Kick-off memo: two-carriage floor track

We are taking on a floor track for robot cells: one straight track with two independently driven carriages, each carrying a short powered lift. The lifts face each other, close on a workpiece from both ends, raise it and carry it along to the robot. The buyers are small cell builders who order one track for one cell. We expect 60 a year, and later orders will ask for other lengths.

The cells need:
- workpieces 450 to 1,300 mm long between the tool faces, and a 450 mm piece carried at least 900 mm
- 50 kg on each lift, its centre up to 150 mm in front of the tool face, raised at least 90 mm at 0.1 m/s
- travel at 0.6 m/s and 4 m/s², with at most 0.15 mm of lost motion
- no damage when a loaded carriage runs away at full speed
- a space 2.75 m long, 400 mm wide and 700 mm high, and at most 150 kg, all without servos
- working parts protected from grinding dust, and greasing without removing covers.

The buyer fits his own servos and cables. Travel servos have a 95 mm pilot, four M8 on a 115 mm circle, a 19 mm shaft and 2.39 N m at 3,000 rpm (7.2 N m peak). Lift servos have a 70 mm pilot, four M6 on a 90 mm circle, a 19 mm shaft, 1.27 N m (3.8 N m peak) and a holding brake. Sensors run on 24 V.

His tooling uses two upright rows 190 mm apart: a 6 mm dowel in the middle of each, with M6 screws 40 and 80 mm above and below it. The track stands on a frame with M8 slot nuts or on concrete with M10 anchors.

Works cost should stay under €13,000 without servos. We have machining, sheet metal, welding and assembly in house, and regular suppliers for castings, profiles, plastics, gears, motion parts and finishing.

## Design

**How long the track must be**

The 450 mm piece carried 900 mm sets the length, because the tool faces then sweep 1,350 mm. Behind each face I need 251 mm of carriage. Beyond that comes room to brake and room for a folded cover. I allow 65 mm and 150 mm, so the beam must be at least 1,350 + 2 × (251 + 65 + 150) = 2,282 mm long. I take 2,400 mm.

**One drive line for two carriages**

A long ball screw is the first candidate. A 25 mm screw over 2.2 m whirls at about 690 rpm, and with 25 mm lead it would have to turn at 1,440 rpm for 0.6 m/s. Held still, it would need two driven nuts. Circulating belts need a lane for each carriage, and their stretch adds to the lost motion. A rack serves both carriages with one part, so I choose a helical module 2 rack with a 20-tooth pinion on each carriage.

The pinion's pitch radius is 21.2 mm, or 133 mm of travel per turn. A 10:1 planetary gearbox gives 300 rpm and 0.67 m/s. Rated thrust is 2.39 × 10 × 0.95 / 0.0212 = 1.07 kN. A loaded carriage has about 87 kg, and the rotor acts like another 40 kg. At 4.5 m/s² that takes 0.57 kN, plus perhaps 60 N of drag.

The pinion sits 72 mm from the carriage's back edge and reaches 978 mm from the middle of the track. A stock 2 m rack therefore covers the stroke without a joint.

Lost motion is the rack's backlash plus the gearbox's 5 arcmin, which is 0.03 mm at the pinion. I set the backlash to 0.08 mm by sliding a steel plate under the gearbox. At peak torque the teeth push that plate away with 1.24 kN, so an M5 screw backs it and the setting does not rely on friction.

**Beam and guides**

A welded steel beam needs straightening and long milling, and the same section weighs 2.9 times as much as aluminium. That would use up the 150 kg. I take a hollow 6063 extrusion, 210 × 108.5 mm, with the rail and rack seats milled in one clamping. Other lengths then come off the same die, which spreads its cost. Slots underneath take M8 nuts, and eight holes through the bottom wall take M10 anchors.

Both carriages share two size 20 profile rails, with four blocks each. The payload hangs 151 mm in front of the front blocks. That puts 490 × 341 / 190 = 880 N on the front pair, and braking adds about 500 N. One block is rated at 17.8 kN.

**Stopping on folded covers**

Dust rules out open rails on the beam. Three bellows close the top, with sheet skirts beside the carriages. A bellows with 46 folds shuts to 121 mm, and this sets the stops.

From 0.67 m/s a carriage brakes in 0.67² / (2 × 4.5) = 50 mm, plus 7 mm for 10 ms of delay. The limits therefore switch 65 mm before the buffers. In a runaway a loaded carriage brings 29 J. With the motor still pushing at peak torque, a 0.6 kN/mm polyurethane buffer gives 17 mm and passes on 10 kN. Of the 150 mm, less 17 mm and two 2 mm frames, 129 mm remain for the bellows.

Each stop block stands on two 8 mm dowels, which see 10,000 / (2 × 50) = 100 N/mm² in shear. Two M8 screws hold it down. A third buffer stands between the carriages, and a photoelectric switch under one carriage watches a flag under the other.

**The lifts**

Slider and payload weigh about 54 kg, or 530 N. A 20 × 20 ball screw driven directly would need 1.9 N m, more than the servo's 1.27. A 10 mm lead without gearing would need 0.94 N m all the time, which leaves little reserve. With a 4:1 planetary gearbox the 20 mm lead needs 0.48 N m, and 1,200 rpm gives 0.1 m/s. Peak torque puts 3.8 × 4 = 15 N m on a 17 N m coupling.

The motor could stand beside the lift on a belt, but the height limit allows it on top: 155 mm to the deck, 365 mm of lift and 106 mm of gearbox make 626 mm.

The screw hangs from a pair of angular contact bearings, and a floating bearing guides its foot. Two rails with four blocks carry the slider. The load's overhang makes about 100 N m, or 0.5 kN on each block at 100 mm spacing. Two bars on the slider reach round a fixed front cover and hold the tooling in the given pattern.

A bracket of milled 6061 plate holds each lift: two foot bars, two 16 mm gussets and a 16 mm upright. A runaway stop brakes the load at (9.9 − 3.2) kN / 127 kg = 53 m/s². That puts about 500 N m on each gusset, but only 11 N/mm² in its foot. Stiffness and room for M6 threads in the edges decide their size. At 120 brackets a year, milled plate needs no pattern and is easy to change for a single order.

**Cost**

The €13,000 aim decides several points. The lift screw is rolled to grade C7, not ground. One carriage plate is drilled for both ends of the track. Tray, chain brackets and flags are laser-cut and folded sheet. Gearboxes, guides, rack, pinions, chains and bellows are catalogue parts or made by their suppliers.

**Cables and grease**

A cable chain on each side would make the track 210 + 2 × 146 = 502 mm wide, so both chains lie in one tray on the left. Each has 68 × 45 mm inside and a 75 mm bend radius. The middle length of tray anchors both.

There are eleven sensors. The four travel leads end in a box on the beam. The lift leads and the gap sensor's lead are coiled on the uprights for the buyer to connect. At the foot of each lift a nipple feeds the four travel blocks by tubes and the rack by a felt gear. Five flush nipples in the slider's sides feed the lift.

**Assembly and service**

Rails and rack go on first, then blocks, stops and carriage plates. The travel gearbox is lowered into mesh and the backlash set at the tightest place. Lifts are built on the bench and bolted on while they stand on the deck. Tray, chains and end plates follow. The bellows come near the end and are held by hook-and-loop cuffs, so they peel off for service.

**Check**

- Workpieces: met. Within the switches the faces stand 398 to 1,468 mm apart, and a 450 mm piece travels 1,018 mm.
- Lift: met by calculation. It has 104 mm between switches where 90 are asked, and 50 kg at 0.1 m/s take 0.48 of the servo's 1.27 N m.
- Travel: met by calculation, with 0.67 m/s and 4.5 m/s² against 0.6 and 4, for 0.63 of the 1.07 kN rated thrust.
- Lost motion: to be tested. I expect 0.11 mm, and 0.13 mm if the backlash reaches 0.10 mm somewhere.
- Runaway: to be tested. The stops are sized for 10 kN, but the lift's guides and the tooling must also take the 53 m/s², and the pinion 3.2 + 40 × 0.053 = 5.3 kN, which is 112 N m on the gearbox. Before release these loads must be compared with the ratings of guides, tooling, pinion and gearbox.
- Space: met as drawn. The track is 358 of 400 mm wide and 626 of 700 mm high, and 2,430 mm long over the end plates. At full travel a chain loop can stand a little beyond an end plate, still inside 2.75 m. The taller lifts and the chains with lids must keep to the same space.
- Mass: estimated at 120 to 135 kg, to be weighed.
- Dust: missed on the lifts, where a 22 mm slot between body and cover stays open on each side, above and below the slider. Before release, bellows must close both slots. At the buffers only 16 mm remain for their folds, so the lifts must also grow taller, for which the height limit leaves 74 mm. To be tested on the beam. The cable chains are open and will collect some, so before release they must give way to chains with lids, whose bend radius is still to be checked against the height of the chain brackets.
- Greasing with covers on: met for guides and lift screws. The felt gear stops 181 mm short of the pinion's outermost place, so the rack's ends get only what the pinion carries there, which is to be tested.
- Interfaces for servos, tooling and floor: met. The motor flanges have 95 and 70 mm registers, M8 on 115 mm and M6 on 90 mm, and 19 mm clamps. The tooling rows stand 190 mm apart, with 6 mm dowel holes and M6 at 40 and 80 mm. The beam has slots for M8 nuts and 11 mm holes for the anchors.
- Other lengths: open for longer tracks. The die serves them, but the rack has only 22 mm to spare at each end, so a stroke that outruns it needs a joint in it, and bellows with more folds need more room at the stops. Both must be designed before such an order is taken.
- Cost: not costed, so the €13,000 is not shown. Bought parts and works hours must be added up before release. The rolled screw, common carriage plate, folded sheet and catalogue parts serve it.

Nothing in the drive holds a raised load until the servo and its brake are fitted, and a load put on too early would run down onto any hand below. Each lift therefore leaves the works with its slider down on the buffers, locked by a red steel strap that slants from the upright's edge to the slider's side. If the strap alone took the 530 N, it would pull with 530 × 125 / 100 = 663 N, which is about 75 N/mm² of shear in its M4 screws. The buyer frees it once the servo stands on its flange, because the slider must then move up to 5 mm to bring the gearbox's clamp screw to its hole. He loads the lift only when clamp and brake hold. At work the strap hangs on the upright by both screws, and it locks the empty slider again before a servo comes off. The model still lacks the bellows over the lift slots, the taller lifts and the chains with lids.

I accept two more weak spots. The gearbox screws sit under the motor flanges and need an angled key. The carriages cannot pass each other.

design.py (build123d, millimetres) builds the pieces and their assembly, and ends with product, the parts list, where each made piece names the folder of its shop programs. Its other words: bodies: what moves as one, the first standing still; joins: how the copies of a body hold; joints: a tree, each at 0 in the pose drawn; stops: copies that meet at the end of a range; loops: pins that close a linkage; couples: gears, screws, belts and cables; cables: drawn only; order: each copy with the way it comes from, and how far; show: about six seconds of the product at work; stands: false if it is held, hung or bolted down; mounted: what a wall, door or bench holds; slings: cloth or cord fast to two bodies; part_of: the larger machine; carries: the load of its use; yearly: how many are made in a year; spec: the ratings, loads, sizes and flows of such a product; drives: what moves each axis; tools: tool points with their payload. Part 1 of 4:

FILE: design.py
"""Floor track for robots: one rack-driven beam, two carriages, two facing ball screw lifts.

x runs across the beam, y along it, z up. The track is sold as a bare axis: the four gearboxes end
in empty flanges for the buyer's servos, and the chains wait for the buyer's motor cables.
"""
import math
from functools import cache

from build123d import *


# ---- Screws and holes
PITCH = {3: 0.5, 4: 0.7, 5: 0.8, 6: 1, 8: 1.25}
TAP_DRILL = {3: 2.5, 4: 3.3, 5: 4.2, 6: 5, 8: 6.8}
CLEARANCE = {3: 3.4, 4: 4.5, 5: 5.5, 6: 6.6, 8: 9}  # ISO 273, medium
COUNTERBORE = {5: 9.5, 6: 11, 8: 15}
CAP_HEAD = {3: (5.5, 2.5), 4: (7, 3), 5: (8.5, 4), 6: (10, 5), 8: (13, 6)}  # ISO 4762: head, key
BUTTON_HEAD = {4: (7.6, 2.2, 2.5), 5: (9.5, 2.75, 3)}  # ISO 7380: head, height, key
DRILL_PAST = 3  # pitches of drilled hole under a blind thread
LEAD_IN = 0.5
EDGE_BREAK = 0.3  # brushed onto the cut edges of pieces that are too long to tumble
STAND_OFF = 0.5  # between an edge that must not bear and the piece beside it
DOWEL_D, STOP_DOWEL_D = 6, 8  # ISO 2338 m6
PRESS, SLIP = -0.02, 0.02  # a dowel is pressed into a P7 seat, and the other piece slips over it with an F7 hole
REAM_STOCK, REAM_PAST = 0.2, 2  # the drill is that much smaller than the reamer, and goes that much deeper

# ---- Beam
BEAM_L, BEAM_W, BEAM_H = 2400, 210, 95
BEAM_WALL, BEAM_WEB, VOID_R = 4, 3.5, 2
TROUGH_Z, TROUGH_T, TROUGH_LEFT, WEB_X, RACK_BED, TRAY_RIB = 83, 6, -59, 26, 15, 7
SEAT_STOCK = 0.5  # extruded full, then milled in one clamping
FLOOR_SLOT_X, FLOOR_SLOT = 70, (8.2, 4.5, 16.5, 12.5)  # slot 8 for M8 drop-in nuts: mouth, lip, width, depth
ANCHORS = [(0, y) for y in range(-1050, 1051, 300)]  # on a solid floor, M10 anchors hold the bottom wall down
ANCHOR_HOLE, ANCHOR_WAY = 11, 24  # washer and key reach them through the trough
RAIL_X, RAIL_Z, RAIL_SLOT = 70, 105, (6, 5, 13, 12.5)
RAIL_SHOULDER, STOP_BED = 3.5, 14
STRIP_L, STRIP_W, STRIP_T = 1180, 12, 6
END_T, END_H, END_CHAMFER, END_SINK, END_THREAD = 15, 155, 1, 7, 14
END_SCREWS = [(x, z) for x in (-95, 95) for z in (10, 80)]
LEAD_LANE_X, LEAD_WELL_X, LEAD_WELL, LEAD_WAY_Z, LEAD_WAY = -47, -44, 24, 81.5, 13  # an M8 plug passes straight out beside three leads

# ---- Profile rails and blocks, size 20 (ISO 12090)
RAIL_W, RAIL_H, RAIL_WAIST, RAIL_PITCH, RAIL_SINK = 20, 17.5, 14.6, 60, 8.5
TRAVEL_RAIL_L, LIFT_RAIL_L = 2380, 320
BLOCK_W, BLOCK_H, BLOCK_L, BLOCK_STEEL, BLOCK_GAP, BLOCK_THREAD = 44, 30, 77.5, 50.5, 4.6, 6
BLOCK_HOLES = [(x, y) for x in (-16, 16) for y in (-18, 18)]
NIPPLE_Z, NIPPLE_L = 24, 8

# ---- Rack and pinion: module 2, 20 degrees, helix 19 31' 42"
MODULE, TEETH, PRESSURE = 2, 20, 20
BACKLASH = 0.08  # between the ground flanks, as set with the adjusting plate
HELIX = 19 + 31 / 60 + 42 / 3600
PITCH_R = MODULE * TEETH / 2 / math.cos(math.radians(HELIX))
TOOTH_PITCH = 2 * math.pi * PITCH_R / TEETH
HELIX_LEAD = 2 * math.pi * PITCH_R / math.tan(math.radians(HELIX))
RACK_L, RACK_S, RACK_Z, RACK_SINK = 2000, 24, 102, 7  # one stock length, with no joint; a pinion is 22 short of its end when the buffer is met
RACK_SHOULDER = RAIL_Z + RAIL_SHOULDER - RACK_Z  # one ridge locates the rack and the master rail
RACK_BACK = RACK_S - MODULE  # from the pitch line
RACK_SCREWS = [(RACK_BACK - 8, 125 * (k + 0.5)) for k in range(-8, 8)]  # they grip with 20 kN, against 3.2 kN of peak thrust from each pinion
MESH_Z = RACK_Z + RACK_S / 2
PINION_FACE, PINION_L, PINION_HUB, KEYWAY_DEPTH = 26, 48, 34, 2.8
WASHER_D, WASHER_T = 32, 4
FELT_FACE, FELT_BORE = 20, 12

# ---- Carriage; y counts from its back edge and z from its top, the deck
NEAR_BACK, FAR_BACK = -637, 623
DECK_Z, DECK_L, DECK_W, DECK_T, DECK_SINK = 155, 310, 206, 20, 9
TRAVEL_BLOCKS = [(x, y) for x in (-RAIL_X, RAIL_X) for y in (60, 250)]
PINION_Y = 72
PINION_WAY = 52
ADJUSTER_W, ADJUSTER_L, ADJUSTER_T, ADJUSTER_R, ADJUSTER_SINK = 92, 116, 10, 7, 5.5
ADJUST = 1  # each way, sets the backlash
ADJUSTER_POCKET = (ADJUSTER_W + 2 * ADJUST + 0.4, ADJUSTER_L + 0.2)
ADJUSTER_SCREWS = [(x, y) for x in (-32, 32) for y in (-51, 51)]  # a long key passes the gearbox and its plug
PUSH_SCREW, PUSH_L = (68, -ADJUSTER_T / 2), 12  # behind the skirt; it moves the adjusting plate into mesh and backs it against the teeth's thrust
PUSH_WAY = 44  # the clear hole from the deck's side to its thread
SKIRT_T, SKIRT_H, SKIRT_DROP, SKIRT_SCREW_Y = 2, 56, 2, 127
SKIRT_L = DECK_L - 2 * STAND_OFF  # it goes in between the two bellows frames
SMALL_THREAD = 8  # depth of the blind M3 and M4 threads

# ---- Bellows
BELLOWS_TOP, BELLOWS_FOOT, FOLDS, SEAM_W, SEAM_H = 150, 96, 46, 8, 0.6
FOLD, CLOTH = 20, 0.35  # a fold has 42 of cloth, and opens to 32 over the whole stroke
FOLD_SHUT = 2.5  # a 1 mm stiffener and, at the corners, four plies
CUFF, CUFF_HOLE = 3, 10  # a PVC plate with hook-and-loop tape, which clears the frame's screws
BELLOWS_SHUT = FOLDS * FOLD_SHUT + 2 * CUFF
FRAME_T, FRAME_RIM = 2, 22
FRAME_TOP_SCREWS = [(x, 143) for x in (-97, 0, 97)]
FRAME_SCREWS = FRAME_TOP_SCREWS + [(x, 106) for x in (-97, 97)]

# ---- Stops
# A loaded carriage with its rotor (87 + 40 kg) brings 29 J at full speed. Driven into a buffer of 0.6 kN/mm it strikes with 7 kN at rated
# torque and 9.9 kN at peak; two carriages head on strike with 9.4 kN. The buffer gives 17 at most, which leaves 129 for bellows that shut to 121.
STRIKE = 10000  # N
TRAVEL_BUFFER, LIFT_BUFFER = (32, 40, 8, 14), (15, 16, 5, 7)  # diameter, length, stud, stud length
BELLOWS_ROOM = 150  # from a carriage on its buffer to the end plate, or to the other carriage
BUFFER_Z, BUFFER_ASIDE, STUD_THREAD = 107, 2, 16  # the middle buffer stands aside, so that it bulges clear of the rack
STOP_W, STOP_H, STOP_FACE, STOP_HEEL, STOP_SINK = 40, 42, 12, 36, 10.5  # face and heel count from the screws
STOP_SCREWS, STOP_DOWELS = [(-10, 0), (10, 0)], [(-10, -22), (10, -22)]
STOP_DOWEL_L, STOP_DOWEL_IN = 20, 12
STRIKER_W, STRIKER_H, STRIKER_TOE, STRIKER_HEEL, STRIKER_THREAD = 36, 44, 8, 24, 13.5
STRIKER_SCREWS, STRIKER_DOWELS = [(-9, 0), (9, 0)], [(-9, -14), (9, -14)]
STRIKER_NOSE, STRIKER_STEP = (BELLOWS_ROOM - TRAVEL_BUFFER[1]) / 2, 9  # the nose reaches out under the bellows
STRIKER_FACE, STRIKER_Y = STRIKER_TOE + STRIKER_NOSE, (STRIKER_TOE, DECK_L - STRIKER_TOE)
STOP_AXIS, STRIKER_AXIS = BUFFER_Z - TROUGH_Z, DECK_Z - DECK_T - BUFFER_Z
TRAVEL_END = BEAM_L / 2 - BELLOWS_ROOM  # a carriage's back edge on its end buffer
STOP_Y = TRAVEL_END + STRIKER_NOSE + TRAVEL_BUFFER[1] + STOP_FACE

# ---- Bracket
UPRIGHT_Y, UPRIGHT_T, UPRIGHT_H, UPRIGHT_SINK = 140, 16, 348, 9
GUSSET_X, GUSSET_T, GUSSET_FOOT, GUSSET_H, GUSSET_TOE, GUSSET_TIP = 80, 16, 130, 330, 10, 8
FOOT_W, FOOT_T = 40, 15
FOOT_X = DECK_W / 2 - FOOT_W / 2
FOOT_SCREWS = [(95.5, y) for y in (16, 60, 116)]
FOOT_DOWEL = (GUSSET_X, 96)  # one pin runs from each gusset through its foot bar into the deck
FOOT_DOWEL_L, FOOT_DOWEL_IN = 36, 12
GUSSET_FOOT_Y, GUSSET_BACK_Z = (28, 73, 118), (45, 140, 235, 330)
BRACKET_SINK, BRACKET_THREAD = 7, 14
LIFT_SCREWS = [(x, z) for x in (-56, 56) for z in (47, 184, 321)]

# ---- Lift; x and y count from the ball screw's axis, +y toward the other lift, z from the deck
LIFT_Y, LIFT_W, LIFT_H, BOTTOM_T, TOP_T = 200, 172, 365, 15, 18
BODY_L = LIFT_H - BOTTOM_T - TOP_T
LIFT_BACK = UPRIGHT_Y + UPRIGHT_T - LIFT_Y
LIFT_FLOOR, LIFT_SEAT, LIFT_RAIL_X, RIB_IN, RIB_OUT = -32, -14, 52, 41, 66
WALL_T, WALL_FRONT, WALL_BEAD = 4, 14, 11
LIFT_THREAD, BODY_THREAD = 15, 13
PLATE_SCREWS = [(x, y) for x in (-80, 80) for y in (-37, 8.5)]
PLATE_SINK, PLATE_CORNER = 6, 3
PLATE_DOWELS, PLATE_DOWEL_L, PLATE_DOWEL_IN = [(-60, -37), (60, -37)], 20, 12  # they put gearbox and floating bearing on the screw's axis
COVER_W, COVER_FLAT, COVER_FRONT, COVER_EDGE, COVER_T, COVER_L = 170, 88, 45, 39, 3, 363
COVER_SCREW_X, COVER_SCREW_Z = (-26, 26), (8, LIFT_H - 8)
SLIDER_W, SLIDER_L, SLIDER_T, BAR_W, BAR_H, SLIDER_SINK = 206, 180, 18, 16, 35, 7
SLIDER_BACK = LIFT_SEAT + BLOCK_H
NEAR_SLIDER, FAR_SLIDER = 167, 177  # height of each slider's middle
SLIDER_LOW, SLIDER_HIGH = BOTTOM_T + LIFT_BUFFER[1] + SLIDER_L / 2, LIFT_H - TOP_T - LIFT_BUFFER[1] - SLIDER_L / 2
CHANNEL_W, CHANNEL_DEPTH = 60, 7
TOOL_SCREWS = [(x, z) for x in (-95, 95) for z in (-80, -40, 40, 80)]  # M6, for the buyer's tooling
TOOL_DOWELS, TOOL_DEPTH = [(x, 0) for x in (-95, 95)], 14
LIFT_BLOCKS = [(x, z) for x in (-LIFT_RAIL_X, LIFT_RAIL_X) for z in (-50, 50)]
LIFT_BUFFERS = [(x, SLIDER_BACK + SLIDER_T / 2) for x in (-LIFT_RAIL_X, LIFT_RAIL_X)]
BUFFER_THREAD = 9
COUPLING_WAY = 44
# Until servo and brake hold the lift, a strap slants from the upright's edge to the slider's side and keeps the slider on its lower buffers.
# At work it hangs on the upright by both screws, as drawn.
STRAP_W, STRAP_T, STRAP_RISE = 14, 2, 100
SLIDER_STRAP_SCREW = (7, 60)
STRAP_PITCH = math.hypot(LIFT_Y + SLIDER_BACK + SLIDER_STRAP_SCREW[0] - UPRIGHT_Y - UPRIGHT_T / 2, STRAP_RISE)
STRAP_TOP = SLIDER_LOW + SLIDER_STRAP_SCREW[1] + STRAP_RISE
STRAP_SCREWS = [(0, 0), (0, -STRAP_PITCH)]

# ---- Ball screw 20 x 20 with DIN 69051 nut, bearings and coupling
SCREW_D, SCREW_LEAD, SCREW_TOP, SCREW_FOOT = 20, 20, 241, 14
JOURNAL_D, JOURNAL_L, DRIVE_END_D, TAIL_L, CIRCLIP_GROOVE = 15, 34, 12, 13, 14.3
NUT_D, NUT_L, NUT_FLANGE, NUT_FLANGE_T, NUT_FLATS, NUT_PCD = 36, 55, 58, 10, 44, 47
NUT_SCREWS = [(NUT_PCD / 2 * math.cos(math.radians(a)), NUT_PCD / 2 * math.sin(math.radians(a))) for a in (0, 45, 135, 180, 225, 315)]
NUT_DROP = 70  # the nut's seat under the slider's middle
HOUSING_W, HOUSING_H, HOUSING_BACK, HOUSING_THREAD, HOUSING_SINK = 58, 40, -22, 13, 6
HOUSING_FRONT = SLIDER_BACK + CHANNEL_DEPTH
HOUSING_SCREWS = [(x, z) for x in (-23.5, 23.5) for z in (7, 33)]
HOUSING_KEY = (0, 10)  # a cross key carries the thrust, and lets the nut find the screw's axis before the housing is tightened
KEY_FLOAT, KEY_PLAY, KEY_HEADROOM = 1, 0.04, 0.2  # in the slider's keyway, D10
BEARING_D, BEARING_W = 32, 9  # 7002 pair above, 6002 below
SUPPORT_H, SUPPORT_FRONT, SUPPORT_BORE, SUPPORT_SINK = 32, 21, 27, 13
SUPPORT_TOP = SCREW_TOP + 2 * BEARING_W
SUPPORT_SCREWS = [(x, z) for x in (-23, 23) for z in (-24, -8)]
SUPPORT_DOWELS, SUPPORT_DOWEL_L, SUPPORT_DOWEL_IN = [(-14, -18), (14, -18)], 16, 9  # they centre the bearing block and carry the thrust
CAP_S, CAP_T, CAP_R = 40, 9, 3
CAP_GAP = 0.8  # the outer rings stand proud of their block, so that the cap always clamps them
CAP_SCREWS = [(x, y) for x in (-14.5, 14.5) for y in (-14.5, 14.5)]
CAP_THREAD = 9
SPACER_D, SPACER_BORE, SPACER_L, LOCKNUT_AF, LOCKNUT_H = 20, 15.2, 7, 22, 8
COUPLING_D, HUB_L, SPIDER_T = 40, 25, 16
HUB_ROOM = 1  # the lower hub stands clear of the screw's shoulder and is clamped last, so that the spider is not squeezed

# ---- Planetary gearboxes, frame 90; z counts from the mounting face
TRAVEL_RATIO, LIFT_RATIO = 10, 4
NECK_D, RING_D, RING_FROM, RING_TO = 88, 89, 24, 57
PILOT_D, PILOT_L, COLLAR_D, COLLAR_L, SHAFT_D, SHAFT_L, RING_BORE = 80, 4, 30, 6, 22, 48, 72
TRAVEL_FLANGE_S, TRAVEL_FLANGE_T, TRAVEL_FLANGE_CORNER, TRAVEL_FLANGE_PCD, TRAVEL_FLANGE_SINK = 96, 8, 9, 105, 3
LIFT_FLANGE_S, LIFT_FLANGE_T, LIFT_FLANGE_CORNER, LIFT_FLANGE_PCD = 90, 10, 5, 100
TRAVEL_FLANGE_SCREWS, LIFT_FLANGE_SCREWS = ([(x * pcd / math.sqrt(8), y * pcd / math.sqrt(8)) for x in (-1, 1) for y in (-1, 1)]
                                            for pcd in (TRAVEL_FLANGE_PCD, LIFT_FLANGE_PCD))
FLANGE_LAND, FLANGE_RELIEF = 90, 0.5  # the travel flange bears on the adjusting plate alone
KEY_W, KEY_L, KEY_SEAT, KEY_Z = 6, 20, 3.5, -35  # DIN 6885 A
TRAVEL_ADAPTER = (100, 80, 119, 90)  # square, its underside, its top, height of the plug
LIFT_ADAPTER = (82, 84, 106, 94)
ADAPTER_CORNER, ADAPTER_SINK = 4, 9
TRAVEL_MOTOR = (95, 6, 115, 8)  # 100 mm servo flange (IEC 60072 FF115): register, its depth, bolt circle, thread
LIFT_MOTOR = (70, 18, 90, 6)  # 80 mm servo flange
MOTOR_SHAFT = 19
WELL_D, WELL_FLOOR = 62, 83  # the bore round the travel gearbox's input clamp
WELL_PCD, WELL_HOLE, WELL_HOLE_DEPTH, WELL_TURN = 77, 7, 12, 33  # round it, four holes lead down to the adapter's own screws
RECESS_SCREWS = [(33, 0), (0, 33), (-33, 0), (0, -33)]  # of the lift adapter; their counterbores flute its pilot
PLUG_D, PLUG_OFFSET, PLUG_KEY = 11, 18, 5
INPUT_D, SEAL_D, SEAL_W, SEAL_Z = 35, 52, 7, 67

# ---- Cable chains and tray
LINK_PITCH, LINK_H, LINK_W, LINK_SIDE, LINK_EAR, LINK_BEND = 70, 62, 90, 11, 5.4, 54
CROSSBAR_W, CROSSBAR_T, PIN_D, PIN_L, PIN_HEAD, PIN_HEAD_T = 28, 7.5, 16, 9.5, 23, 2.5
PIN_DISH, PIN_DISH_DEPTH = 13, 0.5
LINKS = 16
LYING_LINKS = 5
LINK_PLAY = 3  # degrees past straight and past the full bend
CHAIN_X, CHAIN_TOP_Y, CHAIN_TOP_Z = -180, 9, 242
CHAIN_ANCHOR = 318  # the fixed ends' pivots, each side of the middle
CHAIN_END_L, CHAIN_END_FLOOR, CHAIN_STUD_Y, CHAIN_STUD_X = 91, 5, 79, (-20, 20)
STUD_D, TRAY_STUD_L, ARM_STUD_L = 5, 15, 20  # self-clinching, with ribbed heads
TRAY_W, TRAY_T, TRAY_BEND, TRAY_LIP, TRAY_WALL = 146, 2, 3, 27, 45
TRAY_L, TRAY_JOINT = 794, 1  # three lengths in a row; the middle one anchors both chains
TRAY_Y = [k * (TRAY_L + TRAY_JOINT) for k in (-1, 0, 1)]
TRAY_SCREW_Z, TRAY_SCREW_PITCH, TRAY_FLOAT = 35, 320, 1.5  # a length is located by its middle screw, and floats each way in slots at the other two
TRAY_SCREWS = [(k * TRAY_SCREW_PITCH, TRAY_SCREW_Z) for k in (-1, 0, 1)]
SHEET_CORNER = 3
ARM_W, ARM_T, ARM_REACH, ARM_SCREW_Y = 50, 5, 125, (-14, 0, 14)
ARM_Y, ARM_H, ARM_THREAD = CHAIN_TOP_Y + CHAIN_STUD_Y, CHAIN_TOP_Z - LINK_H / 2 - DECK_Z, 12.5

# ---- Sensors and their flags
SENSOR_X, SENSOR_S, SENSOR_L, SENSOR_LUG, SENSOR_SCREW = 34, 8, 23, 4, 10
SENSOR_GAP = 1.2  # switches surely up to 2
FLAG_T, FLAG_TOE, FLAG_WEB, FLAG_FOOT, FLAG_SCREW_X = 1.5, 30.5, 40, 61, (47, 56)
LIFT_FLAG = (20, SLIDER_BACK - LIFT_FLOOR - SENSOR_S - SENSOR_GAP)  # width, height
TRAVEL_FLAG = (90, DECK_Z - DECK_T - TROUGH_Z - SENSOR_S - SENSOR_GAP)
# A limit switches this far before its buffer, and stays covered while the buffer gives.
# With 10 ms of delay, a loaded lift stops from 0.1 m/s in 2.5 at rated torque, and a carriage from 0.67 m/s in 57 at 4.5 m/s2.
LIFT_OVERRUN, TRAVEL_OVERRUN = 8, 65
HOME_OFFSET = 60
LIFT_SENSORS = (SLIDER_LOW + LIFT_OVERRUN - LIFT_FLAG[0] / 2, SLIDER_LOW + HOME_OFFSET, SLIDER_HIGH - LIFT_OVERRUN + LIFT_FLAG[0] / 2)  # limit, home, limit
TRAVEL_LIMIT = TRAVEL_END - DECK_L / 2 - TRAVEL_OVERRUN + TRAVEL_FLAG[0] / 2
TRAVEL_SENSORS = (TRAVEL_LIMIT, TRAVEL_LIMIT - HOME_OFFSET)
FLAG_SCREWS = [(x, 0) for x in FLAG_SCREW_X]
GAP_SENSOR, GAP_LENS, GAP_PITCH = (11, 20, 31), 3, 25.4  # its lens lies that far before its two screws
GAP_Y, GAP_Z = 20, (STRIKER_STEP + STRIKER_H) / 2  # on a striker's side
GAP_SCREWS = [(0, -GAP_PITCH / 2), (0, GAP_PITCH / 2)]
GAP_FLAG_H, GAP_FLAG_W, GAP_FLAG_FACE, GAP_FLAG_HEEL = 34, 14, 12, 8
GAP_TRIP = BELLOWS_ROOM + 2 * TRAVEL_OVERRUN - 2 * (GAP_Y - STRIKER_TOE) - GAP_LENS - GAP_FLAG_FACE  # lens to flag: both carriages can still stop
GAP_CLIP, GAP_LEAD_HOLE, GAP_LEAD_WAY = (28, 215), (28, 135), 5
BOX_Y, BOX_W, BOX_L, BOX_T, BOX_TRUNK_Y = -75, 24, 102, 13, -28
BOX_PORTS, BOX_SCREWS = [(0, y) for y in range(34, -9, -14)], [(0, -45), (0, 45)]
M8_PLUG_D, M8_PLUG_L, M8_PLUG_THREAD = 9.6, 25, 7  # IEC 61076-2-104

# ---- Clips, grommets and earth points
P_CLIP_NYLON_D = 5  # diameter of the cable or bundle that it holds
P_CLIP_NYLON_W = 10  # width of the band
P_CLIP_NYLON_T = 1.2  # thickness of the band
P_CLIP_NYLON_BEND = 1  # inner radius of the upper leg's bend
P_CLIP_NYLON_HOLE = 4.4  # screw hole
P_CLIP_NYLON_HX = 10.5  # from the cable's axis to the screw
P_CLIP_NYLON_END = 15.5  # from the cable's axis to the legs' end
RUBBER_GROMMET_HOLE = 12  # hole in the panel
RUBBER_GROMMET_T = 3  # panel thickness
RUBBER_GROMMET_BORE = 8  # bore, for the cable
RUBBER_GROMMET_OD = 16  # flange diameter
RUBBER_GROMMET_F = 2  # flange thickness, each side
RUBBER_GROMMET_H = 7  # height over all
RUBBER_GROMMET_SKIN = 0  # skin that closes the bore at the outer face, 0 if open
TROUGH_CLIP_Y, LIFT_CLIP = (80, 300, 520, 740), (36, 292)
LEAD_HOLE, LEAD_POCKET_L, LEAD_POCKET_W = (54, -21), 32, RUBBER_GROMMET_OD + 2
LEAD_POCKET = (LEAD_HOLE[0] - (LEAD_POCKET_L - LEAD_POCKET_W) / 2, LEAD_HOLE[1])
LEAD_POCKET_DEPTH = TOP_T - RUBBER_GROMMET_T
BUSH_L, BUSH_BORE, BUSH_FLANGE, BUSH_SQUEEZE = 8, 6.2, 17, 0.4  # the slit grommet in the beam's side
EARTH_WASHER = (10, 5.3, 1)  # ISO 7089 M5
LOCK_WASHER, LOCK_TEETH = (10, 5.3, 0.6), 11  # DIN 6798 A 5.3, pressed flat
DECK_EARTHS, EARTH_SPOT, EARTH_SINK = [(-55, 110), (55, 110)], 11, 0.5  # bare spot faces; each carriage uses the one toward its chain
TRAY_EARTHS = [(y, TRAY_SCREW_Z) for y in (-100, 100)]

# ---- The lift sensors' leads, coiled on the upright
LEAD_D, COIL_TIE, TIE_D, TIE_W = 2.5, (10, -69, 283), 14, 2.5
COIL_RADII = ((52, 45, 32), (55, 48, 35), (59, 50, 43))
GAP_COIL_R = 45

# ---- Lubrication
FELT_Y = 253
LUBE_Y, LUBE_L, LUBE_W, LUBE_H, LUBE_SCREW_X = 295, 130, 18, 14, (-60, 60)
LUBE_PITCH, LUBE_SPLAY = 16, 7  # from the middle outward, each port stands that much further aside and turns that many degrees more
LUBE_SPARES, LUBE_OUTLETS = (-1, 1), (-3, -2, 2, 3)  # the ports with a cap, and those with a tube; the middle one has the nipple
LUBE_PORTS = (0, *LUBE_SPARES, *LUBE_OUTLETS)
PORT_D, PORT_PITCH, PORT_L, PORT_SPOT, PORT_SINK = 8, 1, 5, 12, 2.5  # M8 x 1, in a spot face
GALLERY_D, GALLERY_Y, LUBE_BORE, LUBE_TAIL_H = 4, -4, 2, 5
LUBE_TAIL_W = 2 * (FELT_Y - LIFT_Y - COVER_FRONT - STAND_OFF)  # its round end stands clear of the lift's cover
FITTING_AF, FITTING_HEX, FITTING_NUT, FITTING_L, UNION_L, LUBE_NIPPLE_L = 10, 5, 9, 26, 22, 20
NIPPLE_HEAD, NIPPLE_NECK = 6.5, 5  # DIN 71412 A
JET_D, JET_L = 0.6, 8  # a jet resists seven times as much as the longest line, so the five outlets share a charge evenly
ORING_CORD, ORING_DEPTH = 1.5, 1.2  # squeezed 20%
FELT_ORING, BLOCK_ORING, NUT_ORING = 9, 4, 15  # their bores
TUBE_D, TUBE_BEND, TUBE_STRAIGHT, TUBE_WAY = 4, 12, 6, 7
TUBE_LANES = [(96, 180), (91, 170)]  # where the tubes to the front and the back block go down through the deck
# Flush nipples in the slider's sides feed the lift, each by a drilling of its own: two a side for the blocks, and one more for the nut.
GREASE_Y, GREASE_SLANT = 6, 10
GREASE_PORT, GREASE_THREAD, FLUSH_NIPPLE_L, FLUSH_NIPPLE_BORE, FLUSH_NIPPLE_SINK = 3, 11, 7, 1.5, 1.6
BLOCK_PORT_Y, NUT_PORT_X, NUT_PORT_OFFSET = 33, -18, 5  # the slider's port and the housing's lie each side of the nut's O-ring's middle

PAYLOAD = 50  # kg on each lift

LOW = (Align.CENTER, Align.CENTER, Align.MIN)
HIGH = (Align.CENTER, Align.CENTER, Align.MAX)
UP, DOWN, FRONT, BACK, RIGHT, LEFT = (0, 0, 0), (180, 0, 0), (-90, 0, 0), (90, 0, 0), (0, 90, 0), (0, -90, 0)


def on(way, level, points):
    """Places on the face that looks that way at that level; each point gives the other two coordinates."""
    axis = {RIGHT: 0, LEFT: 0, FRONT: 1, BACK: 1, UP: 2, DOWN: 2}[way]
    return [Location((*p[:axis], level, *p[axis:]), way) for p in points]


def shifted(points, du, dv):
    return [(u + du, v + dv) for u, v in points]


def both_sides(points):
    return [(side * u, v) for side in (-1, 1) for u, v in points]


def facing(points, low, high):
    """The points of a piece at y = low, and of its twin, turned half round, at y = high."""
    return shifted(points, 0, low) + [(-u, high - v) for u, v in points]


def rail_holes(length):
    count = (length - 14) // RAIL_PITCH + 1
    return [(k - (count - 1) / 2) * RAIL_PITCH for k in range(count)]


def block_holes(blocks):
    return [hole for u, v in blocks for hole in shifted(BLOCK_HOLES, u, v)]


def drilled(places, diameter, depth):
    with Locations(*places):
        Cylinder(diameter / 2, depth, align=HIGH, mode=Mode.SUBTRACT)


def tapped(places, size, depth):
    """Blind threads, with the drilled hole that runs on under them."""
    drilled(places, size, depth)
    drilled(places, TAP_DRILL[size], depth + DRILL_PAST * PITCH[size])


def counterbored(places, size, sink, depth):
    drilled(places, CLEARANCE[size], depth)
    drilled(places, COUNTERBORE[size], sink)


def reamed(places, diameter, depth):
    """Blind dowel holes, with the drilled hole that runs on under them."""
    drilled(places, diameter, depth)
    drilled(places, round(diameter) - REAM_STOCK, depth + REAM_PAST)


def o_ring_seat(places, bore):
    drilled(places, bore + 2 * ORING_CORD, ORING_DEPTH)


def seat(places, diameter, depth):
    """A bore that fits, with its lead-in."""
    drilled(places, diameter, depth)
    with Locations(*places):
        Cone(diameter / 2, diameter / 2 + LEAD_IN, LEAD_IN, align=HIGH, mode=Mode.SUBTRACT)


def outline(points, plane=Plane.XY):
    """A closed sketch through (u, v) corners; (u, v, radius) rounds that corner."""
    with BuildSketch(plane) as sketch:
        with BuildLine():
            Polyline(*[p[:2] for p in points], close=True)
        make_face()
        for u, v, radius in (p for p in points if len(p) == 3):
            fillet(sketch.vertices().sort_by_distance((u, v, 0))[0], radius)
    return sketch.sketch


# ======== Beam

def t_slot(x, face, inward, sizes):
    mouth, lip, width, depth = sizes
    half = [(mouth / 2, 0), (mouth / 2, lip), (width / 2, lip), (width / 2, depth)]
    return [(x + inward * side * u, face + inward * v) for side in (-1, 1) for u, v in half[::-side]]


def beam_section(stock=0):
    """Outline and voids of the extrusion, with that much stock on the rail and rack seats. The inside is"""
    side, rail, rack = BEAM_W / 2, RAIL_Z + stock, RACK_Z + stock
    ledge, master, rack_back = RAIL_X + RAIL_W / 2 + 1, RAIL_X - RAIL_W / 2 + stock, PITCH_R + RACK_BACK - stock
    mouth, lip, width, depth = RAIL_SLOT
    slot = (mouth, lip + stock, width, depth + stock)
    outer = [(-side, 0, 1), *t_slot(-FLOOR_SLOT_X, 0, 1, FLOOR_SLOT), *t_slot(FLOOR_SLOT_X, 0, 1, FLOOR_SLOT), (side, 0, 1),
             (side, BEAM_H, 1), (ledge, BEAM_H, 1), (ledge, rail), *t_slot(RAIL_X, rail, -1, slot), (master, rail),
             (master, RAIL_Z + RAIL_SHOULDER), (rack_back, RACK_Z + RACK_SHOULDER), (rack_back, rack), (WEB_X, rack), (WEB_X, TROUGH_Z, VOID_R),
             (TROUGH_LEFT, TROUGH_Z, VOID_R), (TROUGH_LEFT, rail), *t_slot(-RAIL_X, rail, -1, slot), (-ledge, rail),
             (-ledge, BEAM_H, 1), (-side, BEAM_H, 1)]
    wall, web, boss = side - BEAM_WALL, WEB_X + BEAM_WEB, 17
    heel, under_slot, under_boss = FLOOR_SLOT_X - 12, RAIL_Z - depth - BEAM_WALL, END_SCREWS[1][1] - 7
    foot = [(web, BEAM_WALL), (heel, BEAM_WALL), (heel, boss), (wall, boss)]
    head = [(wall, under_boss), (side - boss, under_boss), (side - boss, under_slot)]
    rib_z = TRAY_SCREW_Z
    tray_rib = [(wall, rib_z - 6), (wall - TRAY_RIB, rib_z - 6), (wall - TRAY_RIB, rib_z + 6), (wall, rib_z + 6)]
    under_rack = [(58, under_slot), (58, RAIL_Z - 5), (46, RAIL_Z - 5), (46, RACK_Z - RACK_BED), (web, RACK_Z - RACK_BED)]
    under_trough = [(64, under_slot), (64, TROUGH_Z - TROUGH_T), (web, TROUGH_Z - TROUGH_T)]
    middle = [(WEB_X, BEAM_WALL), (WEB_X, TROUGH_Z - TROUGH_T), (boss, TROUGH_Z - TROUGH_T), (boss, TROUGH_Z - STOP_BED)]
    voids = [foot + head + under_rack, [(-x, z) for x, z in foot + tray_rib + head + under_trough], middle + [(-x, z) for x, z in middle[::-1]]]
    return outer, [[(x, z, VOID_R) for x, z in void] for void in voids]


BEAM_RACK_SCREWS = shifted(RACK_SCREWS, PITCH_R, 0)
BEAM_STOP_SCREWS, BEAM_STOP_DOWELS = (facing(holes, -STOP_Y, STOP_Y) for holes in (STOP_SCREWS, STOP_DOWELS))
STOP_DOWEL_HOLE = STOP_DOWEL_L - STOP_DOWEL_IN + 1
BEAM_SENSOR_SCREWS = [(-SENSOR_X, end * (y - SENSOR_SCREW)) for end in (-1, 1) for y in TRAVEL_SENSORS]
BEAM_CLIP_SCREWS = [(LEAD_LANE_X + P_CLIP_NYLON_HX, end * y) for end in (-1, 1) for y in TROUGH_CLIP_Y]
BEAM_TRAY_SCREWS = [screw for y in TRAY_Y for screw in shifted(TRAY_SCREWS, y, 0)]
BEAM_BOX_SCREWS = [(BOX_Y + y, LEAD_WAY_Z) for _, y in BOX_SCREWS]


def make_beam():
    outer, voids = beam_section()
    with BuildPart() as beam:
        extrude(outline(outer, Plane.XZ), BEAM_L / 2, both=True)
        for void in voids:
            extrude(outline(void, Plane.XZ), BEAM_L / 2, both=True, mode=Mode.SUBTRACT)
        drilled(on(UP, RACK_Z, BEAM_RACK_SCREWS), 6, 16)
        drilled(on(UP, TROUGH_Z, BEAM_STOP_SCREWS), 8, STOP_BED)
        drilled(on(UP, TROUGH_Z, BEAM_STOP_DOWELS), STOP_DOWEL_D + SLIP, STOP_BED)
        drilled(on(UP, TROUGH_Z, ANCHORS), ANCHOR_WAY, STOP_BED)
        drilled(on(DOWN, 0, ANCHORS), ANCHOR_HOLE, BEAM_WALL)
        drilled(on(UP, TROUGH_Z, BEAM_SENSOR_SCREWS), 3, 8)
        drilled(on(UP, TROUGH_Z, BEAM_CLIP_SCREWS), 4, TROUGH_T)
        drilled(on(UP, TROUGH_Z, [(LEAD_WELL_X, 0)]), LEAD_WELL, TROUGH_T)
        drilled(on(LEFT, -BEAM_W / 2, [(0, LEAD_WAY_Z)]), LEAD_WAY, BEAM_W / 2 + LEAD_WELL_X)
        drilled(on(LEFT, -BEAM_W / 2, BEAM_TRAY_SCREWS + TRAY_EARTHS), 5, 12)
        tapped(on(LEFT, -BEAM_W / 2, BEAM_BOX_SCREWS), 4, SMALL_THREAD + 1)
        tapped(on(BACK, -BEAM_L / 2, END_SCREWS) + on(FRONT, BEAM_L / 2, END_SCREWS), 6, END_THREAD)
    return beam.part


def make_rail_strip():
    with BuildPart() as strip:
        Box(STRIP_W, STRIP_L, STRIP_T, align=HIGH)
        drilled(on(UP, 0, [(0, y) for y in rail_holes(STRIP_L)]), 5, STRIP_T)
    return strip.part


def make_end_plate():
    """Its inner face lies on y = 0."""
    with BuildPart() as plate:
        Box(BEAM_W, END_T, END_H, align=(Align.CENTER, Align.MAX, Align.MIN))
        chamfer(plate.faces().sort_by(Axis.Y)[0].edges(), END_CHAMFER)
        counterbored(on(BACK, -END_T, END_SCREWS), 6, END_SINK, END_T)
        drilled(on(BACK, -END_T, FRAME_SCREWS), 4, END_T)
    return plate.part


def make_stop_block():
    """Stands in the beam's trough as an end stop. Its two dowels take the blow, its screws hold it down."""
    with BuildPart() as block:
        with Locations((0, STOP_FACE, 0)):
            Box(STOP_W, STOP_FACE + STOP_HEEL, STOP_H, align=(Align.CENTER, Align.MAX, Align.MIN))
        counterbored(on(UP, STOP_H, STOP_SCREWS), 8, STOP_SINK, STOP_H)
        reamed(on(DOWN, 0, STOP_DOWELS), STOP_DOWEL_D + PRESS, STOP_DOWEL_IN)
        tapped(on(FRONT, STOP_FACE, [(0, STOP_AXIS)]), 8, STUD_THREAD)
    return block.part


def arch(half, top, foot, rim):
    return [(-half, foot), (-half, top), (half, top), (half, foot), (half - rim, foot), (half - rim, top - rim), (rim - half, top - rim), (rim - half, foot)]


FRAME_OUTLINE = [(x, z, 1.5) for x, z in arch(BEAM_W / 2, BELLOWS_TOP - BELLOWS_FOOT, 0, FRAME_RIM)]
FRAME_HOLES = shifted(FRAME_SCREWS, 0, -BELLOWS_FOOT)


def make_bellows_frame():
    with BuildPart() as frame:
        extrude(outline(FRAME_OUTLINE, Plane.XZ), FRAME_T, dir=(0, 1, 0))
        drilled(on(FRONT, FRAME_T, FRAME_HOLES), CLEARANCE[4], FRAME_T)
    return frame.part


def make_bellows(length):
    """Folded cloth, with a seam along its top, between two cuffs. The thin PVC stiffener in each fold is left out"""
    step = (length - 2 * CUFF) / (2 * FOLDS)
    slant_cut = CLOTH * math.hypot(step, FOLD) / step  # the cloth stands steeply, so a section across the beam cuts it wide

    def crease(y, dip):
        top = BELLOWS_TOP - BELLOWS_FOOT - dip
        corners = arch(BEAM_W / 2 - dip, top, 0, slant_cut)
        corners[2:2] = [(-SEAM_W / 2, top), (0, top + SEAM_H), (SEAM_W / 2, top)]
        return Wire.make_polygon([(x, y, z) for x, z in corners])

    with BuildPart() as bellows:
        for y in (0, length - CUFF):
            extrude(outline(FRAME_OUTLINE, Plane.XZ.offset(-y)), CUFF, dir=(0, 1, 0))
            drilled(on(BACK, y, FRAME_HOLES), CUFF_HOLE, CUFF)
        add(Solid.make_loft([crease(CUFF + k * step, 0 if k % 2 else FOLD) for k in range(2 * FOLDS + 1)], ruled=True))
    return bellows.part


TRAY_STUDS = [(CHAIN_X + BEAM_W / 2 + x, end * (CHAIN_ANCHOR - CHAIN_STUD_Y)) for end in (-1, 1) for x in CHAIN_STUD_X]


def make_chain_tray():
    """Its tall wall lies on x = 0, against the beam."""
    t, inner, outer = TRAY_T, TRAY_BEND, TRAY_BEND + TRAY_T
    section = [(0, TRAY_WALL), (0, 0, outer), (-TRAY_W, 0, outer), (-TRAY_W, TRAY_LIP),
               (t - TRAY_W, TRAY_LIP), (t - TRAY_W, t, inner), (-t, t, inner), (-t, TRAY_WALL)]
    with BuildPart() as tray:
        extrude(outline(section, Plane.XZ), TRAY_L / 2, both=True)
        fillet(tray.edges().filter_by(Axis.X).filter_by_position(Axis.Z, TRAY_LIP - 1, TRAY_WALL + 1), SHEET_CORNER)
        chamfer(tray.edges().filter_by(Axis.Y).group_by(Axis.Z)[-1], EDGE_BREAK)  # runs on round the whole rim
        drilled(on(RIGHT, 0, TRAY_SCREWS[1:2]), CLEARANCE[5], t)
        with BuildSketch(Plane.YZ):
            with Locations(*TRAY_SCREWS[::2]):
                SlotCenterToCenter(2 * TRAY_FLOAT, CLEARANCE[5])
        extrude(amount=-t, mode=Mode.SUBTRACT)
    return tray.part


def make_middle_chain_tray():
    """The same length, with holes for the chains' studs and the earth screws."""
    plain = make_chain_tray()
    with BuildPart() as tray:
        add(plain)
        drilled(on(RIGHT, 0, TRAY_EARTHS), CLEARANCE[5], TRAY_T)
        drilled(on(UP, TRAY_T, TRAY_STUDS), STUD_D, TRAY_T)
    return tray.part


# ======== Carriage

DECK_STRIKER_SCREWS, DECK_STRIKER_DOWELS = (facing(holes, *STRIKER_Y[::-1]) for holes in (STRIKER_SCREWS, STRIKER_DOWELS))
DECK_CLIP_SCREWS = shifted([GAP_CLIP], -P_CLIP_NYLON_HX, 0)
DECK_FLAG_SCREWS = both_sides([(x, DECK_L / 2) for x in FLAG_SCREW_X])  # one plate serves both carriages
DECK_FRAME_SCREWS = shifted(FRAME_TOP_SCREWS, 0, -DECK_Z)
SKIRT_SCREWS = [(y, -DECK_T / 2) for y in (-SKIRT_SCREW_Y, SKIRT_SCREW_Y)]
DECK_SKIRT_SCREWS = shifted(SKIRT_SCREWS, DECK_L / 2, 0)
DECK_LUBE_SCREWS = [(x, LUBE_Y) for x in LUBE_SCREW_X]
DECK_PUSH_WAYS = on(LEFT, -DECK_W / 2, [PUSH_SCREW]) + on(RIGHT, DECK_W / 2, [PUSH_SCREW])  # each carriage uses the one away from the rack
DECK_PUSH_THREADS = [way * Pos(0, 0, -PUSH_WAY) for way in DECK_PUSH_WAYS]
PUSH_THREAD = (DECK_W - ADJUSTER_POCKET[0]) / 2 - PUSH_WAY
TUBE_HOLES = both_sides(TUBE_LANES)


def make_carriage_plate():
    with BuildPart() as plate:
        Box(DECK_W, DECK_L, DECK_T, align=(Align.CENTER, Align.MIN, Align.MAX))
        with BuildSketch():
            with Locations((0, PINION_Y)):
                RectangleRounded(*ADJUSTER_POCKET, ADJUSTER_R)
        extrude(amount=-ADJUSTER_T, mode=Mode.SUBTRACT)
        drilled(on(UP, 0, [(0, PINION_Y)]), PINION_WAY, DECK_T)
        drilled(on(UP, 0, shifted(ADJUSTER_SCREWS, 0, PINION_Y)), 5, DECK_T)
        counterbored(on(UP, 0, block_holes(TRAVEL_BLOCKS)), 5, DECK_SINK, DECK_T)
        drilled(on(UP, 0, both_sides(FOOT_SCREWS)), 6, DECK_T)
        drilled(on(UP, 0, both_sides([FOOT_DOWEL])), DOWEL_D + SLIP, DECK_T)
        drilled(on(UP, 0, TUBE_HOLES), TUBE_WAY, DECK_T)
        drilled(on(UP, 0, [(0, FELT_Y)]), 8, DECK_T)  # the felt gear's spindle, fed from above
        o_ring_seat(on(UP, 0, [(0, FELT_Y)]), FELT_ORING)
        drilled(on(UP, 0, [GAP_LEAD_HOLE]), GAP_LEAD_WAY, DECK_T)
        drilled(on(UP, 0, DECK_EARTHS), 5, DECK_T)
        drilled(on(UP, 0, DECK_EARTHS), EARTH_SPOT, EARTH_SINK)
        tapped(on(UP, 0, DECK_LUBE_SCREWS), 4, SMALL_THREAD)
        tapped(on(DOWN, -DECK_T, DECK_STRIKER_SCREWS), 8, STRIKER_THREAD)
        reamed(on(DOWN, -DECK_T, DECK_STRIKER_DOWELS), STOP_DOWEL_D + SLIP, STOP_DOWEL_HOLE)
        tapped(on(DOWN, -DECK_T, DECK_CLIP_SCREWS), 4, SMALL_THREAD)
        tapped(on(DOWN, -DECK_T, DECK_FLAG_SCREWS), 3, SMALL_THREAD)
        tapped(on(BACK, 0, DECK_FRAME_SCREWS) + on(FRONT, DECK_L, DECK_FRAME_SCREWS), 4, SMALL_THREAD)
        tapped(on(LEFT, -DECK_W / 2, DECK_SKIRT_SCREWS) + on(RIGHT, DECK_W / 2, DECK_SKIRT_SCREWS), 4, SMALL_THREAD)
        drilled(DECK_PUSH_WAYS, CLEARANCE[5], PUSH_WAY)
        drilled(DECK_PUSH_THREADS, 5, PUSH_THREAD)
    return plate.part


STRIKER_GAP_HOLES = [hole for way, x in ((LEFT, -STRIKER_W / 2), (RIGHT, STRIKER_W / 2)) for hole in on(way, x, shifted(GAP_SCREWS, GAP_Y, GAP_Z))]
STRIKER_STUD = on(FRONT, STRIKER_FACE, [(BUFFER_ASIDE, STRIKER_AXIS)])


def make_striker():
    """Hangs under each end of a carriage. Of the two that face each other, one carries the middle buffer and the gap flag, the other the gap sensor."""
    with BuildPart() as striker:
        with Locations((0, STRIKER_FACE, 0)):
            Box(STRIKER_W, STRIKER_FACE + STRIKER_HEEL, STRIKER_H, align=(Align.CENTER, Align.MAX, Align.MIN))
            Box(STRIKER_W, STRIKER_NOSE, STRIKER_STEP, align=(Align.CENTER, Align.MAX, Align.MIN), mode=Mode.SUBTRACT)
        counterbored(on(UP, STRIKER_H, STRIKER_SCREWS), 8, STOP_SINK, STRIKER_H)
        reamed(on(DOWN, 0, STRIKER_DOWELS), STOP_DOWEL_D + PRESS, STOP_DOWEL_IN)
        tapped(STRIKER_STUD, 8, STUD_THREAD)
        tapped(STRIKER_GAP_HOLES, 3, SMALL_THREAD)
    return striker.part


def make_adjusting_plate():
    """Carries the travel gearbox, and slides across its pocket to set the backlash."""
    with BuildPart() as plate:
        with BuildSketch():
            RectangleRounded(ADJUSTER_W, ADJUSTER_L, ADJUSTER_R)
        extrude(amount=-ADJUSTER_T)
        seat(on(UP, 0, [(0, 0)]), PILOT_D, ADJUSTER_T)
        drilled(on(UP, 0, TRAVEL_FLANGE_SCREWS), 6, ADJUSTER_T)
        for width, depth in ((CLEARANCE[5], ADJUSTER_T), (COUNTERBORE[5], ADJUSTER_SINK)):
            with BuildSketch():
                with Locations(*ADJUSTER_SCREWS):
                    SlotCenterToCenter(2 * ADJUST, width)
            extrude(amount=-depth, mode=Mode.SUBTRACT)
    return plate.part


def make_ring(outer, bore, length):
    with BuildPart() as ring:
        Cylinder(outer / 2, length, align=LOW)
        Hole(bore / 2)
    return ring.part


def make_pinion_washer():
    with BuildPart() as washer:
        Cylinder(WASHER_D / 2, WASHER_T, align=LOW)
        chamfer(washer.edges().sort_by(Axis.Z)[-1], LEAD_IN)
        Hole(CLEARANCE[8] / 2)
    return washer.part


SKIRT_OUTLINE = [(y * SKIRT_L / 2, -SKIRT_DROP - z * SKIRT_H, 1.5) for y, z in ((-1, 0), (-1, 1), (1, 1), (1, 0))]


def make_skirt():
    with BuildPart() as skirt:
        extrude(outline(SKIRT_OUTLINE, Plane.YZ), SKIRT_T, dir=(1, 0, 0))
        chamfer(skirt.faces().filter_by(Axis.X).edges(), EDGE_BREAK)
        drilled(on(RIGHT, SKIRT_T, SKIRT_SCREWS), CLEARANCE[4], SKIRT_T)
    return skirt.part


def make_flag(width, height):
    """Its foot lies on z = 0; its toe passes over the sensors."""
    t = FLAG_T
    section = [(FLAG_FOOT, 0), (FLAG_WEB - t, 0, 2 * t), (FLAG_WEB - t, height - t, t), (FLAG_TOE, height - t),
               (FLAG_TOE, height), (FLAG_WEB, height, 2 * t), (FLAG_WEB, t, t), (FLAG_FOOT, t)]
    with BuildPart() as flag:
        extrude(outline(section, Plane.XZ), width / 2, both=True)
        drilled(on(UP, t, FLAG_SCREWS), CLEARANCE[3], t)
    return flag.part


def make_travel_flag():
    return make_flag(*TRAVEL_FLAG)


def make_lift_flag():
    return make_flag(*LIFT_FLAG)


def make_gap_flag():
    """Its foot lies on x = 0, against a striker's side; the gap sensor of the other carriage looks at its face."""
    t, face = FLAG_T, GAP_FLAG_FACE
    section = [(0, -GAP_FLAG_HEEL), (0, face, 2 * t), (GAP_FLAG_W, face), (GAP_FLAG_W, face - t), (t, face - t, t), (t, -GAP_FLAG_HEEL)]
    with BuildPart() as flag:
        extrude(outline(section), GAP_FLAG_H / 2, both=True)
        drilled(on(RIGHT, t, GAP_SCREWS), CLEARANCE[3], t)
    return flag.part


# ======== Bracket

FOOT_GUSSET_SCREWS = [(GUSSET_X, y) for y in GUSSET_FOOT_Y]
FOOT_ARM_SCREWS = [(ARM_Y + y, FOOT_T / 2) for y in ARM_SCREW_Y]
UPRIGHT_GUSSET_SCREWS = both_sides([(GUSSET_X, z) for z in GUSSET_BACK_Z])
GUSSET_OUTLINE = [(0, 0), (0, GUSSET_H), (-GUSSET_TIP, GUSSET_H), (-GUSSET_FOOT, GUSSET_TOE), (-GUSSET_FOOT, 0)]
GUSSET_FOOT_HOLES = on(DOWN, 0, [(0, y - UPRIGHT_Y) for y in GUSSET_FOOT_Y])
GUSSET_BACK_HOLES = on(FRONT, 0, [(0, z - FOOT_T) for z in GUSSET_BACK_Z])
GUSSET_DOWEL_HOLE = on(DOWN, 0, [(0, FOOT_DOWEL[1] - UPRIGHT_Y)])


def make_right_foot_bar():
    with BuildPart() as bar:
        Box(FOOT_W, UPRIGHT_Y, FOOT_T, align=(Align.CENTER, Align.MIN, Align.MIN))
        counterbored(on(UP, FOOT_T, shifted(FOOT_SCREWS, -FOOT_X, 0)), 6, BRACKET_SINK, FOOT_T)
        counterbored(on(DOWN, 0, shifted(FOOT_GUSSET_SCREWS, -FOOT_X, 0)), 6, BRACKET_SINK, FOOT_T)
        drilled(on(UP, FOOT_T, shifted([FOOT_DOWEL], -FOOT_X, 0)), DOWEL_D + SLIP, FOOT_T)
        tapped(on(RIGHT, FOOT_W / 2, FOOT_ARM_SCREWS), 5, ARM_THREAD)
    return bar.part

def make_left_foot_bar():
    right = make_right_foot_bar()
    with BuildPart() as bar:
        mirror(right, about=Plane.YZ)
    return bar.part


def make_gusset():
    with BuildPart() as gusset:
        extrude(outline(GUSSET_OUTLINE, Plane.YZ), GUSSET_T / 2, both=True)
        tapped(GUSSET_FOOT_HOLES + GUSSET_BACK_HOLES[:-1], 6, BRACKET_THREAD)
        drilled(GUSSET_BACK_HOLES[-1:], 6, GUSSET_FOOT)  # the top thread runs out through the slope
        drilled(GUSSET_DOWEL_HOLE, DOWEL_D + PRESS, FOOT_DOWEL_IN)
    return gusset.part


def make_upright():
    with BuildPart() as upright:
        Box(DECK_W, UPRIGHT_T, UPRIGHT_H, align=(Align.CENTER, Align.MIN, Align.MIN))
        counterbored(on(BACK, 0, LIFT_SCREWS), 8, UPRIGHT_SINK, UPRIGHT_T)
        counterbored(on(FRONT, UPRIGHT_T, UPRIGHT_GUSSET_SCREWS), 6, BRACKET_SINK, UPRIGHT_T)
        tapped(on(RIGHT, DECK_W / 2, shifted(STRAP_SCREWS, UPRIGHT_T / 2, STRAP_TOP)), 4, SMALL_THREAD)
    return upright.part


def make_lock_strap():
    """Its back lies on x = 0, against the upright's edge, and it hangs from its upper screw."""
    with BuildPart() as strap:
        with BuildSketch(Plane.YZ):
            with Locations((0, -STRAP_PITCH / 2)):
                SlotCenterToCenter(STRAP_PITCH, STRAP_W, rotation=90)
        extrude(amount=STRAP_T)
        drilled(on(RIGHT, STRAP_T, STRAP_SCREWS), CLEARANCE[4], STRAP_T)
    return strap.part


ARM_STUDS = [(CHAIN_X + DECK_W / 2 + x, 0) for x in CHAIN_STUD_X]
ARM_SCREWS = shifted(FOOT_ARM_SCREWS, -ARM_Y, 0)


def make_chain_bracket():
    """Its leg lies on x = 0, against the foot bar; its shelf carries the chain's moving end."""
    t = ARM_T
    section = [(0, 0), (0, ARM_H, 2 * t), (-ARM_REACH, ARM_H), (-ARM_REACH, ARM_H - t), (-t, ARM_H - t, t), (-t, 0)]
    with BuildPart() as bracket:
        extrude(outline(section, Plane.XZ), ARM_W / 2, both=True)
        fillet(bracket.edges().filter_by(Axis.X).group_by(Axis.Z)[0] + bracket.edges().filter_by(Axis.Z).group_by(Axis.X)[0], SHEET_CORNER)
        drilled(on(RIGHT, 0, ARM_SCREWS), CLEARANCE[5], t)
        drilled(on(UP, ARM_H, ARM_STUDS), STUD_D, t)
    return bracket.part


# ======== Lift

def mirrored(half):
    return half + [(-u, *rest) for u, *rest in half[::-1]]


def lift_section(stock=0):
    """The lift's extrusion, with that much stock on the rail seats, their shoulders and the floor under the bearing block."""
    side, shoulder, crest = LIFT_W / 2, LIFT_RAIL_X + RAIL_W / 2 - stock, LIFT_SEAT + RAIL_SHOULDER
    return mirrored([(side, LIFT_BACK, 2), (side, WALL_FRONT, 2), (side - WALL_BEAD, WALL_FRONT, 1), (side - WALL_BEAD, WALL_FRONT - WALL_BEAD, 2),
                     (side - WALL_T, WALL_FRONT - WALL_BEAD, 2), (side - WALL_T, LIFT_FLOOR, 2), (RIB_OUT, LIFT_FLOOR, 2), (RIB_OUT, crest, 1),
                     (shoulder, crest), (shoulder, LIFT_SEAT + stock), (RIB_IN, LIFT_SEAT + stock), (RIB_IN, LIFT_FLOOR + stock)])


BODY_MID = BOTTOM_T + BODY_L / 2
BODY_RAIL_SCREWS = both_sides([(LIFT_RAIL_X, z) for z in rail_holes(LIFT_RAIL_L)])
BODY_SUPPORT_SCREWS, BODY_SUPPORT_DOWELS = (shifted(holes, 0, SUPPORT_TOP - BODY_MID) for holes in (SUPPORT_SCREWS, SUPPORT_DOWELS))
SUPPORT_DOWEL_HOLE = SUPPORT_DOWEL_L - SUPPORT_DOWEL_IN + 0.5
BODY_SENSOR_SCREWS = [(SENSOR_X, z + SENSOR_SCREW - BODY_MID) for z in LIFT_SENSORS]
BODY_CLIP_SCREWS = shifted([LIFT_CLIP], -P_CLIP_NYLON_HX, -BODY_MID)


def make_lift_body():
    floor = LIFT_FLOOR - LIFT_BACK
    with BuildPart() as body:
        extrude(outline(lift_section()), BODY_L / 2, both=True)
        tapped(on(FRONT, LIFT_SEAT, BODY_RAIL_SCREWS), 5, BODY_THREAD)
        drilled(on(FRONT, LIFT_FLOOR, BODY_SUPPORT_SCREWS), 5, floor)
        reamed(on(FRONT, LIFT_FLOOR, BODY_SUPPORT_DOWELS), DOWEL_D + SLIP, SUPPORT_DOWEL_HOLE)
        drilled(on(FRONT, LIFT_FLOOR, BODY_SENSOR_SCREWS), 3, floor)
        drilled(on(FRONT, LIFT_FLOOR, BODY_CLIP_SCREWS), 4, floor)
        tapped(on(BACK, LIFT_BACK, shifted(LIFT_SCREWS, 0, -BODY_MID)), 8, LIFT_THREAD)
        tapped(on(UP, BODY_L / 2, PLATE_SCREWS) + on(DOWN, -BODY_L / 2, PLATE_SCREWS), 5, BODY_THREAD)
        reamed(on(UP, BODY_L / 2, PLATE_DOWELS) + on(DOWN, -BODY_L / 2, PLATE_DOWELS), DOWEL_D + PRESS, PLATE_DOWEL_IN)
    return body.part


PLATE_FRONT = COVER_FRONT - COVER_T
PLATE_BACK = LIFT_BACK + STAND_OFF  # only the body seats on the upright
PLATE_OUTLINE = mirrored([(LIFT_W / 2 - PLATE_CORNER, PLATE_BACK), (LIFT_W / 2, PLATE_BACK + PLATE_CORNER), (LIFT_W / 2, COVER_EDGE - COVER_T - 1),
                          (COVER_FLAT / 2 - 2, PLATE_FRONT)])
TOP_COVER_SCREWS = [(x, COVER_SCREW_Z[1] - LIFT_H) for x in COVER_SCREW_X]
BOTTOM_COVER_SCREWS = [(x, COVER_SCREW_Z[0]) for x in COVER_SCREW_X]


def make_top_plate():
    with BuildPart() as plate:
        extrude(outline(PLATE_OUTLINE), TOP_T, dir=(0, 0, -1))
        seat(on(UP, 0, [(0, 0)]), PILOT_D, PILOT_L + LEAD_IN)
        drilled(on(UP, 0, [(0, 0)]), COUPLING_WAY, TOP_T)
        drilled(on(UP, 0, LIFT_FLANGE_SCREWS), 6, TOP_T)
        counterbored(on(UP, 0, PLATE_SCREWS), 5, PLATE_SINK, TOP_T)
        drilled(on(UP, 0, PLATE_DOWELS), DOWEL_D + SLIP, TOP_T)
        drilled(on(UP, 0, [LEAD_HOLE]), RUBBER_GROMMET_HOLE, TOP_T)
        with BuildSketch(Plane.XY.offset(-TOP_T)):
            with Locations(LEAD_POCKET):
                SlotOverall(LEAD_POCKET_L, LEAD_POCKET_W)
        extrude(amount=LEAD_POCKET_DEPTH, mode=Mode.SUBTRACT)
        tapped(on(DOWN, -TOP_T, LIFT_BUFFERS), 5, BUFFER_THREAD)
        tapped(on(FRONT, PLATE_FRONT, TOP_COVER_SCREWS), 4, CAP_THREAD)
    return plate.part


def make_bottom_plate():
    with BuildPart() as plate:
        extrude(outline(PLATE_OUTLINE), BOTTOM_T, dir=(0, 0, 1))
        seat(on(DOWN, 0, [(0, 0)]), BEARING_D, BOTTOM_T)  # the floating bearing slides in it
        counterbored(on(DOWN, 0, PLATE_SCREWS), 5, PLATE_SINK, BOTTOM_T)
        drilled(on(DOWN, 0, PLATE_DOWELS), DOWEL_D + SLIP, BOTTOM_T)
        tapped(on(UP, BOTTOM_T, LIFT_BUFFERS), 5, BUFFER_THREAD)
        tapped(on(FRONT, PLATE_FRONT, BOTTOM_COVER_SCREWS), 4, CAP_THREAD)
    return plate.part


COVER_FACE = [(-COVER_W / 2, COVER_EDGE, 0.5), (-COVER_FLAT / 2, COVER_FRONT), (COVER_FLAT / 2, COVER_FRONT), (COVER_W / 2, COVER_EDGE, 0.5)]
COVER_SECTION = COVER_FACE + [(x, y - COVER_T, *rest) for x, y, *rest in COVER_FACE[::-1]]
COVER_HOLES = on(FRONT, COVER_FRONT, [(x, z - LIFT_H / 2) for x in COVER_SCREW_X for z in COVER_SCREW_Z])


def make_lift_cover():
    with BuildPart() as cover:
        extrude(outline(COVER_SECTION), COVER_L / 2, both=True)
        chamfer(cover.faces().filter_by(Axis.Z).edges(), EDGE_BREAK)
        drilled(COVER_HOLES, CLEARANCE[4], COVER_T)
    return cover.part


SLIDER_HOUSING_SCREWS = shifted(HOUSING_SCREWS, 0, -NUT_DROP)
SLIDER_KEY = shifted([HOUSING_KEY], 0, -NUT_DROP)
BLOCK_PORTS = [(x, z - math.copysign(BLOCK_PORT_Y, z)) for x, z in LIFT_BLOCKS]
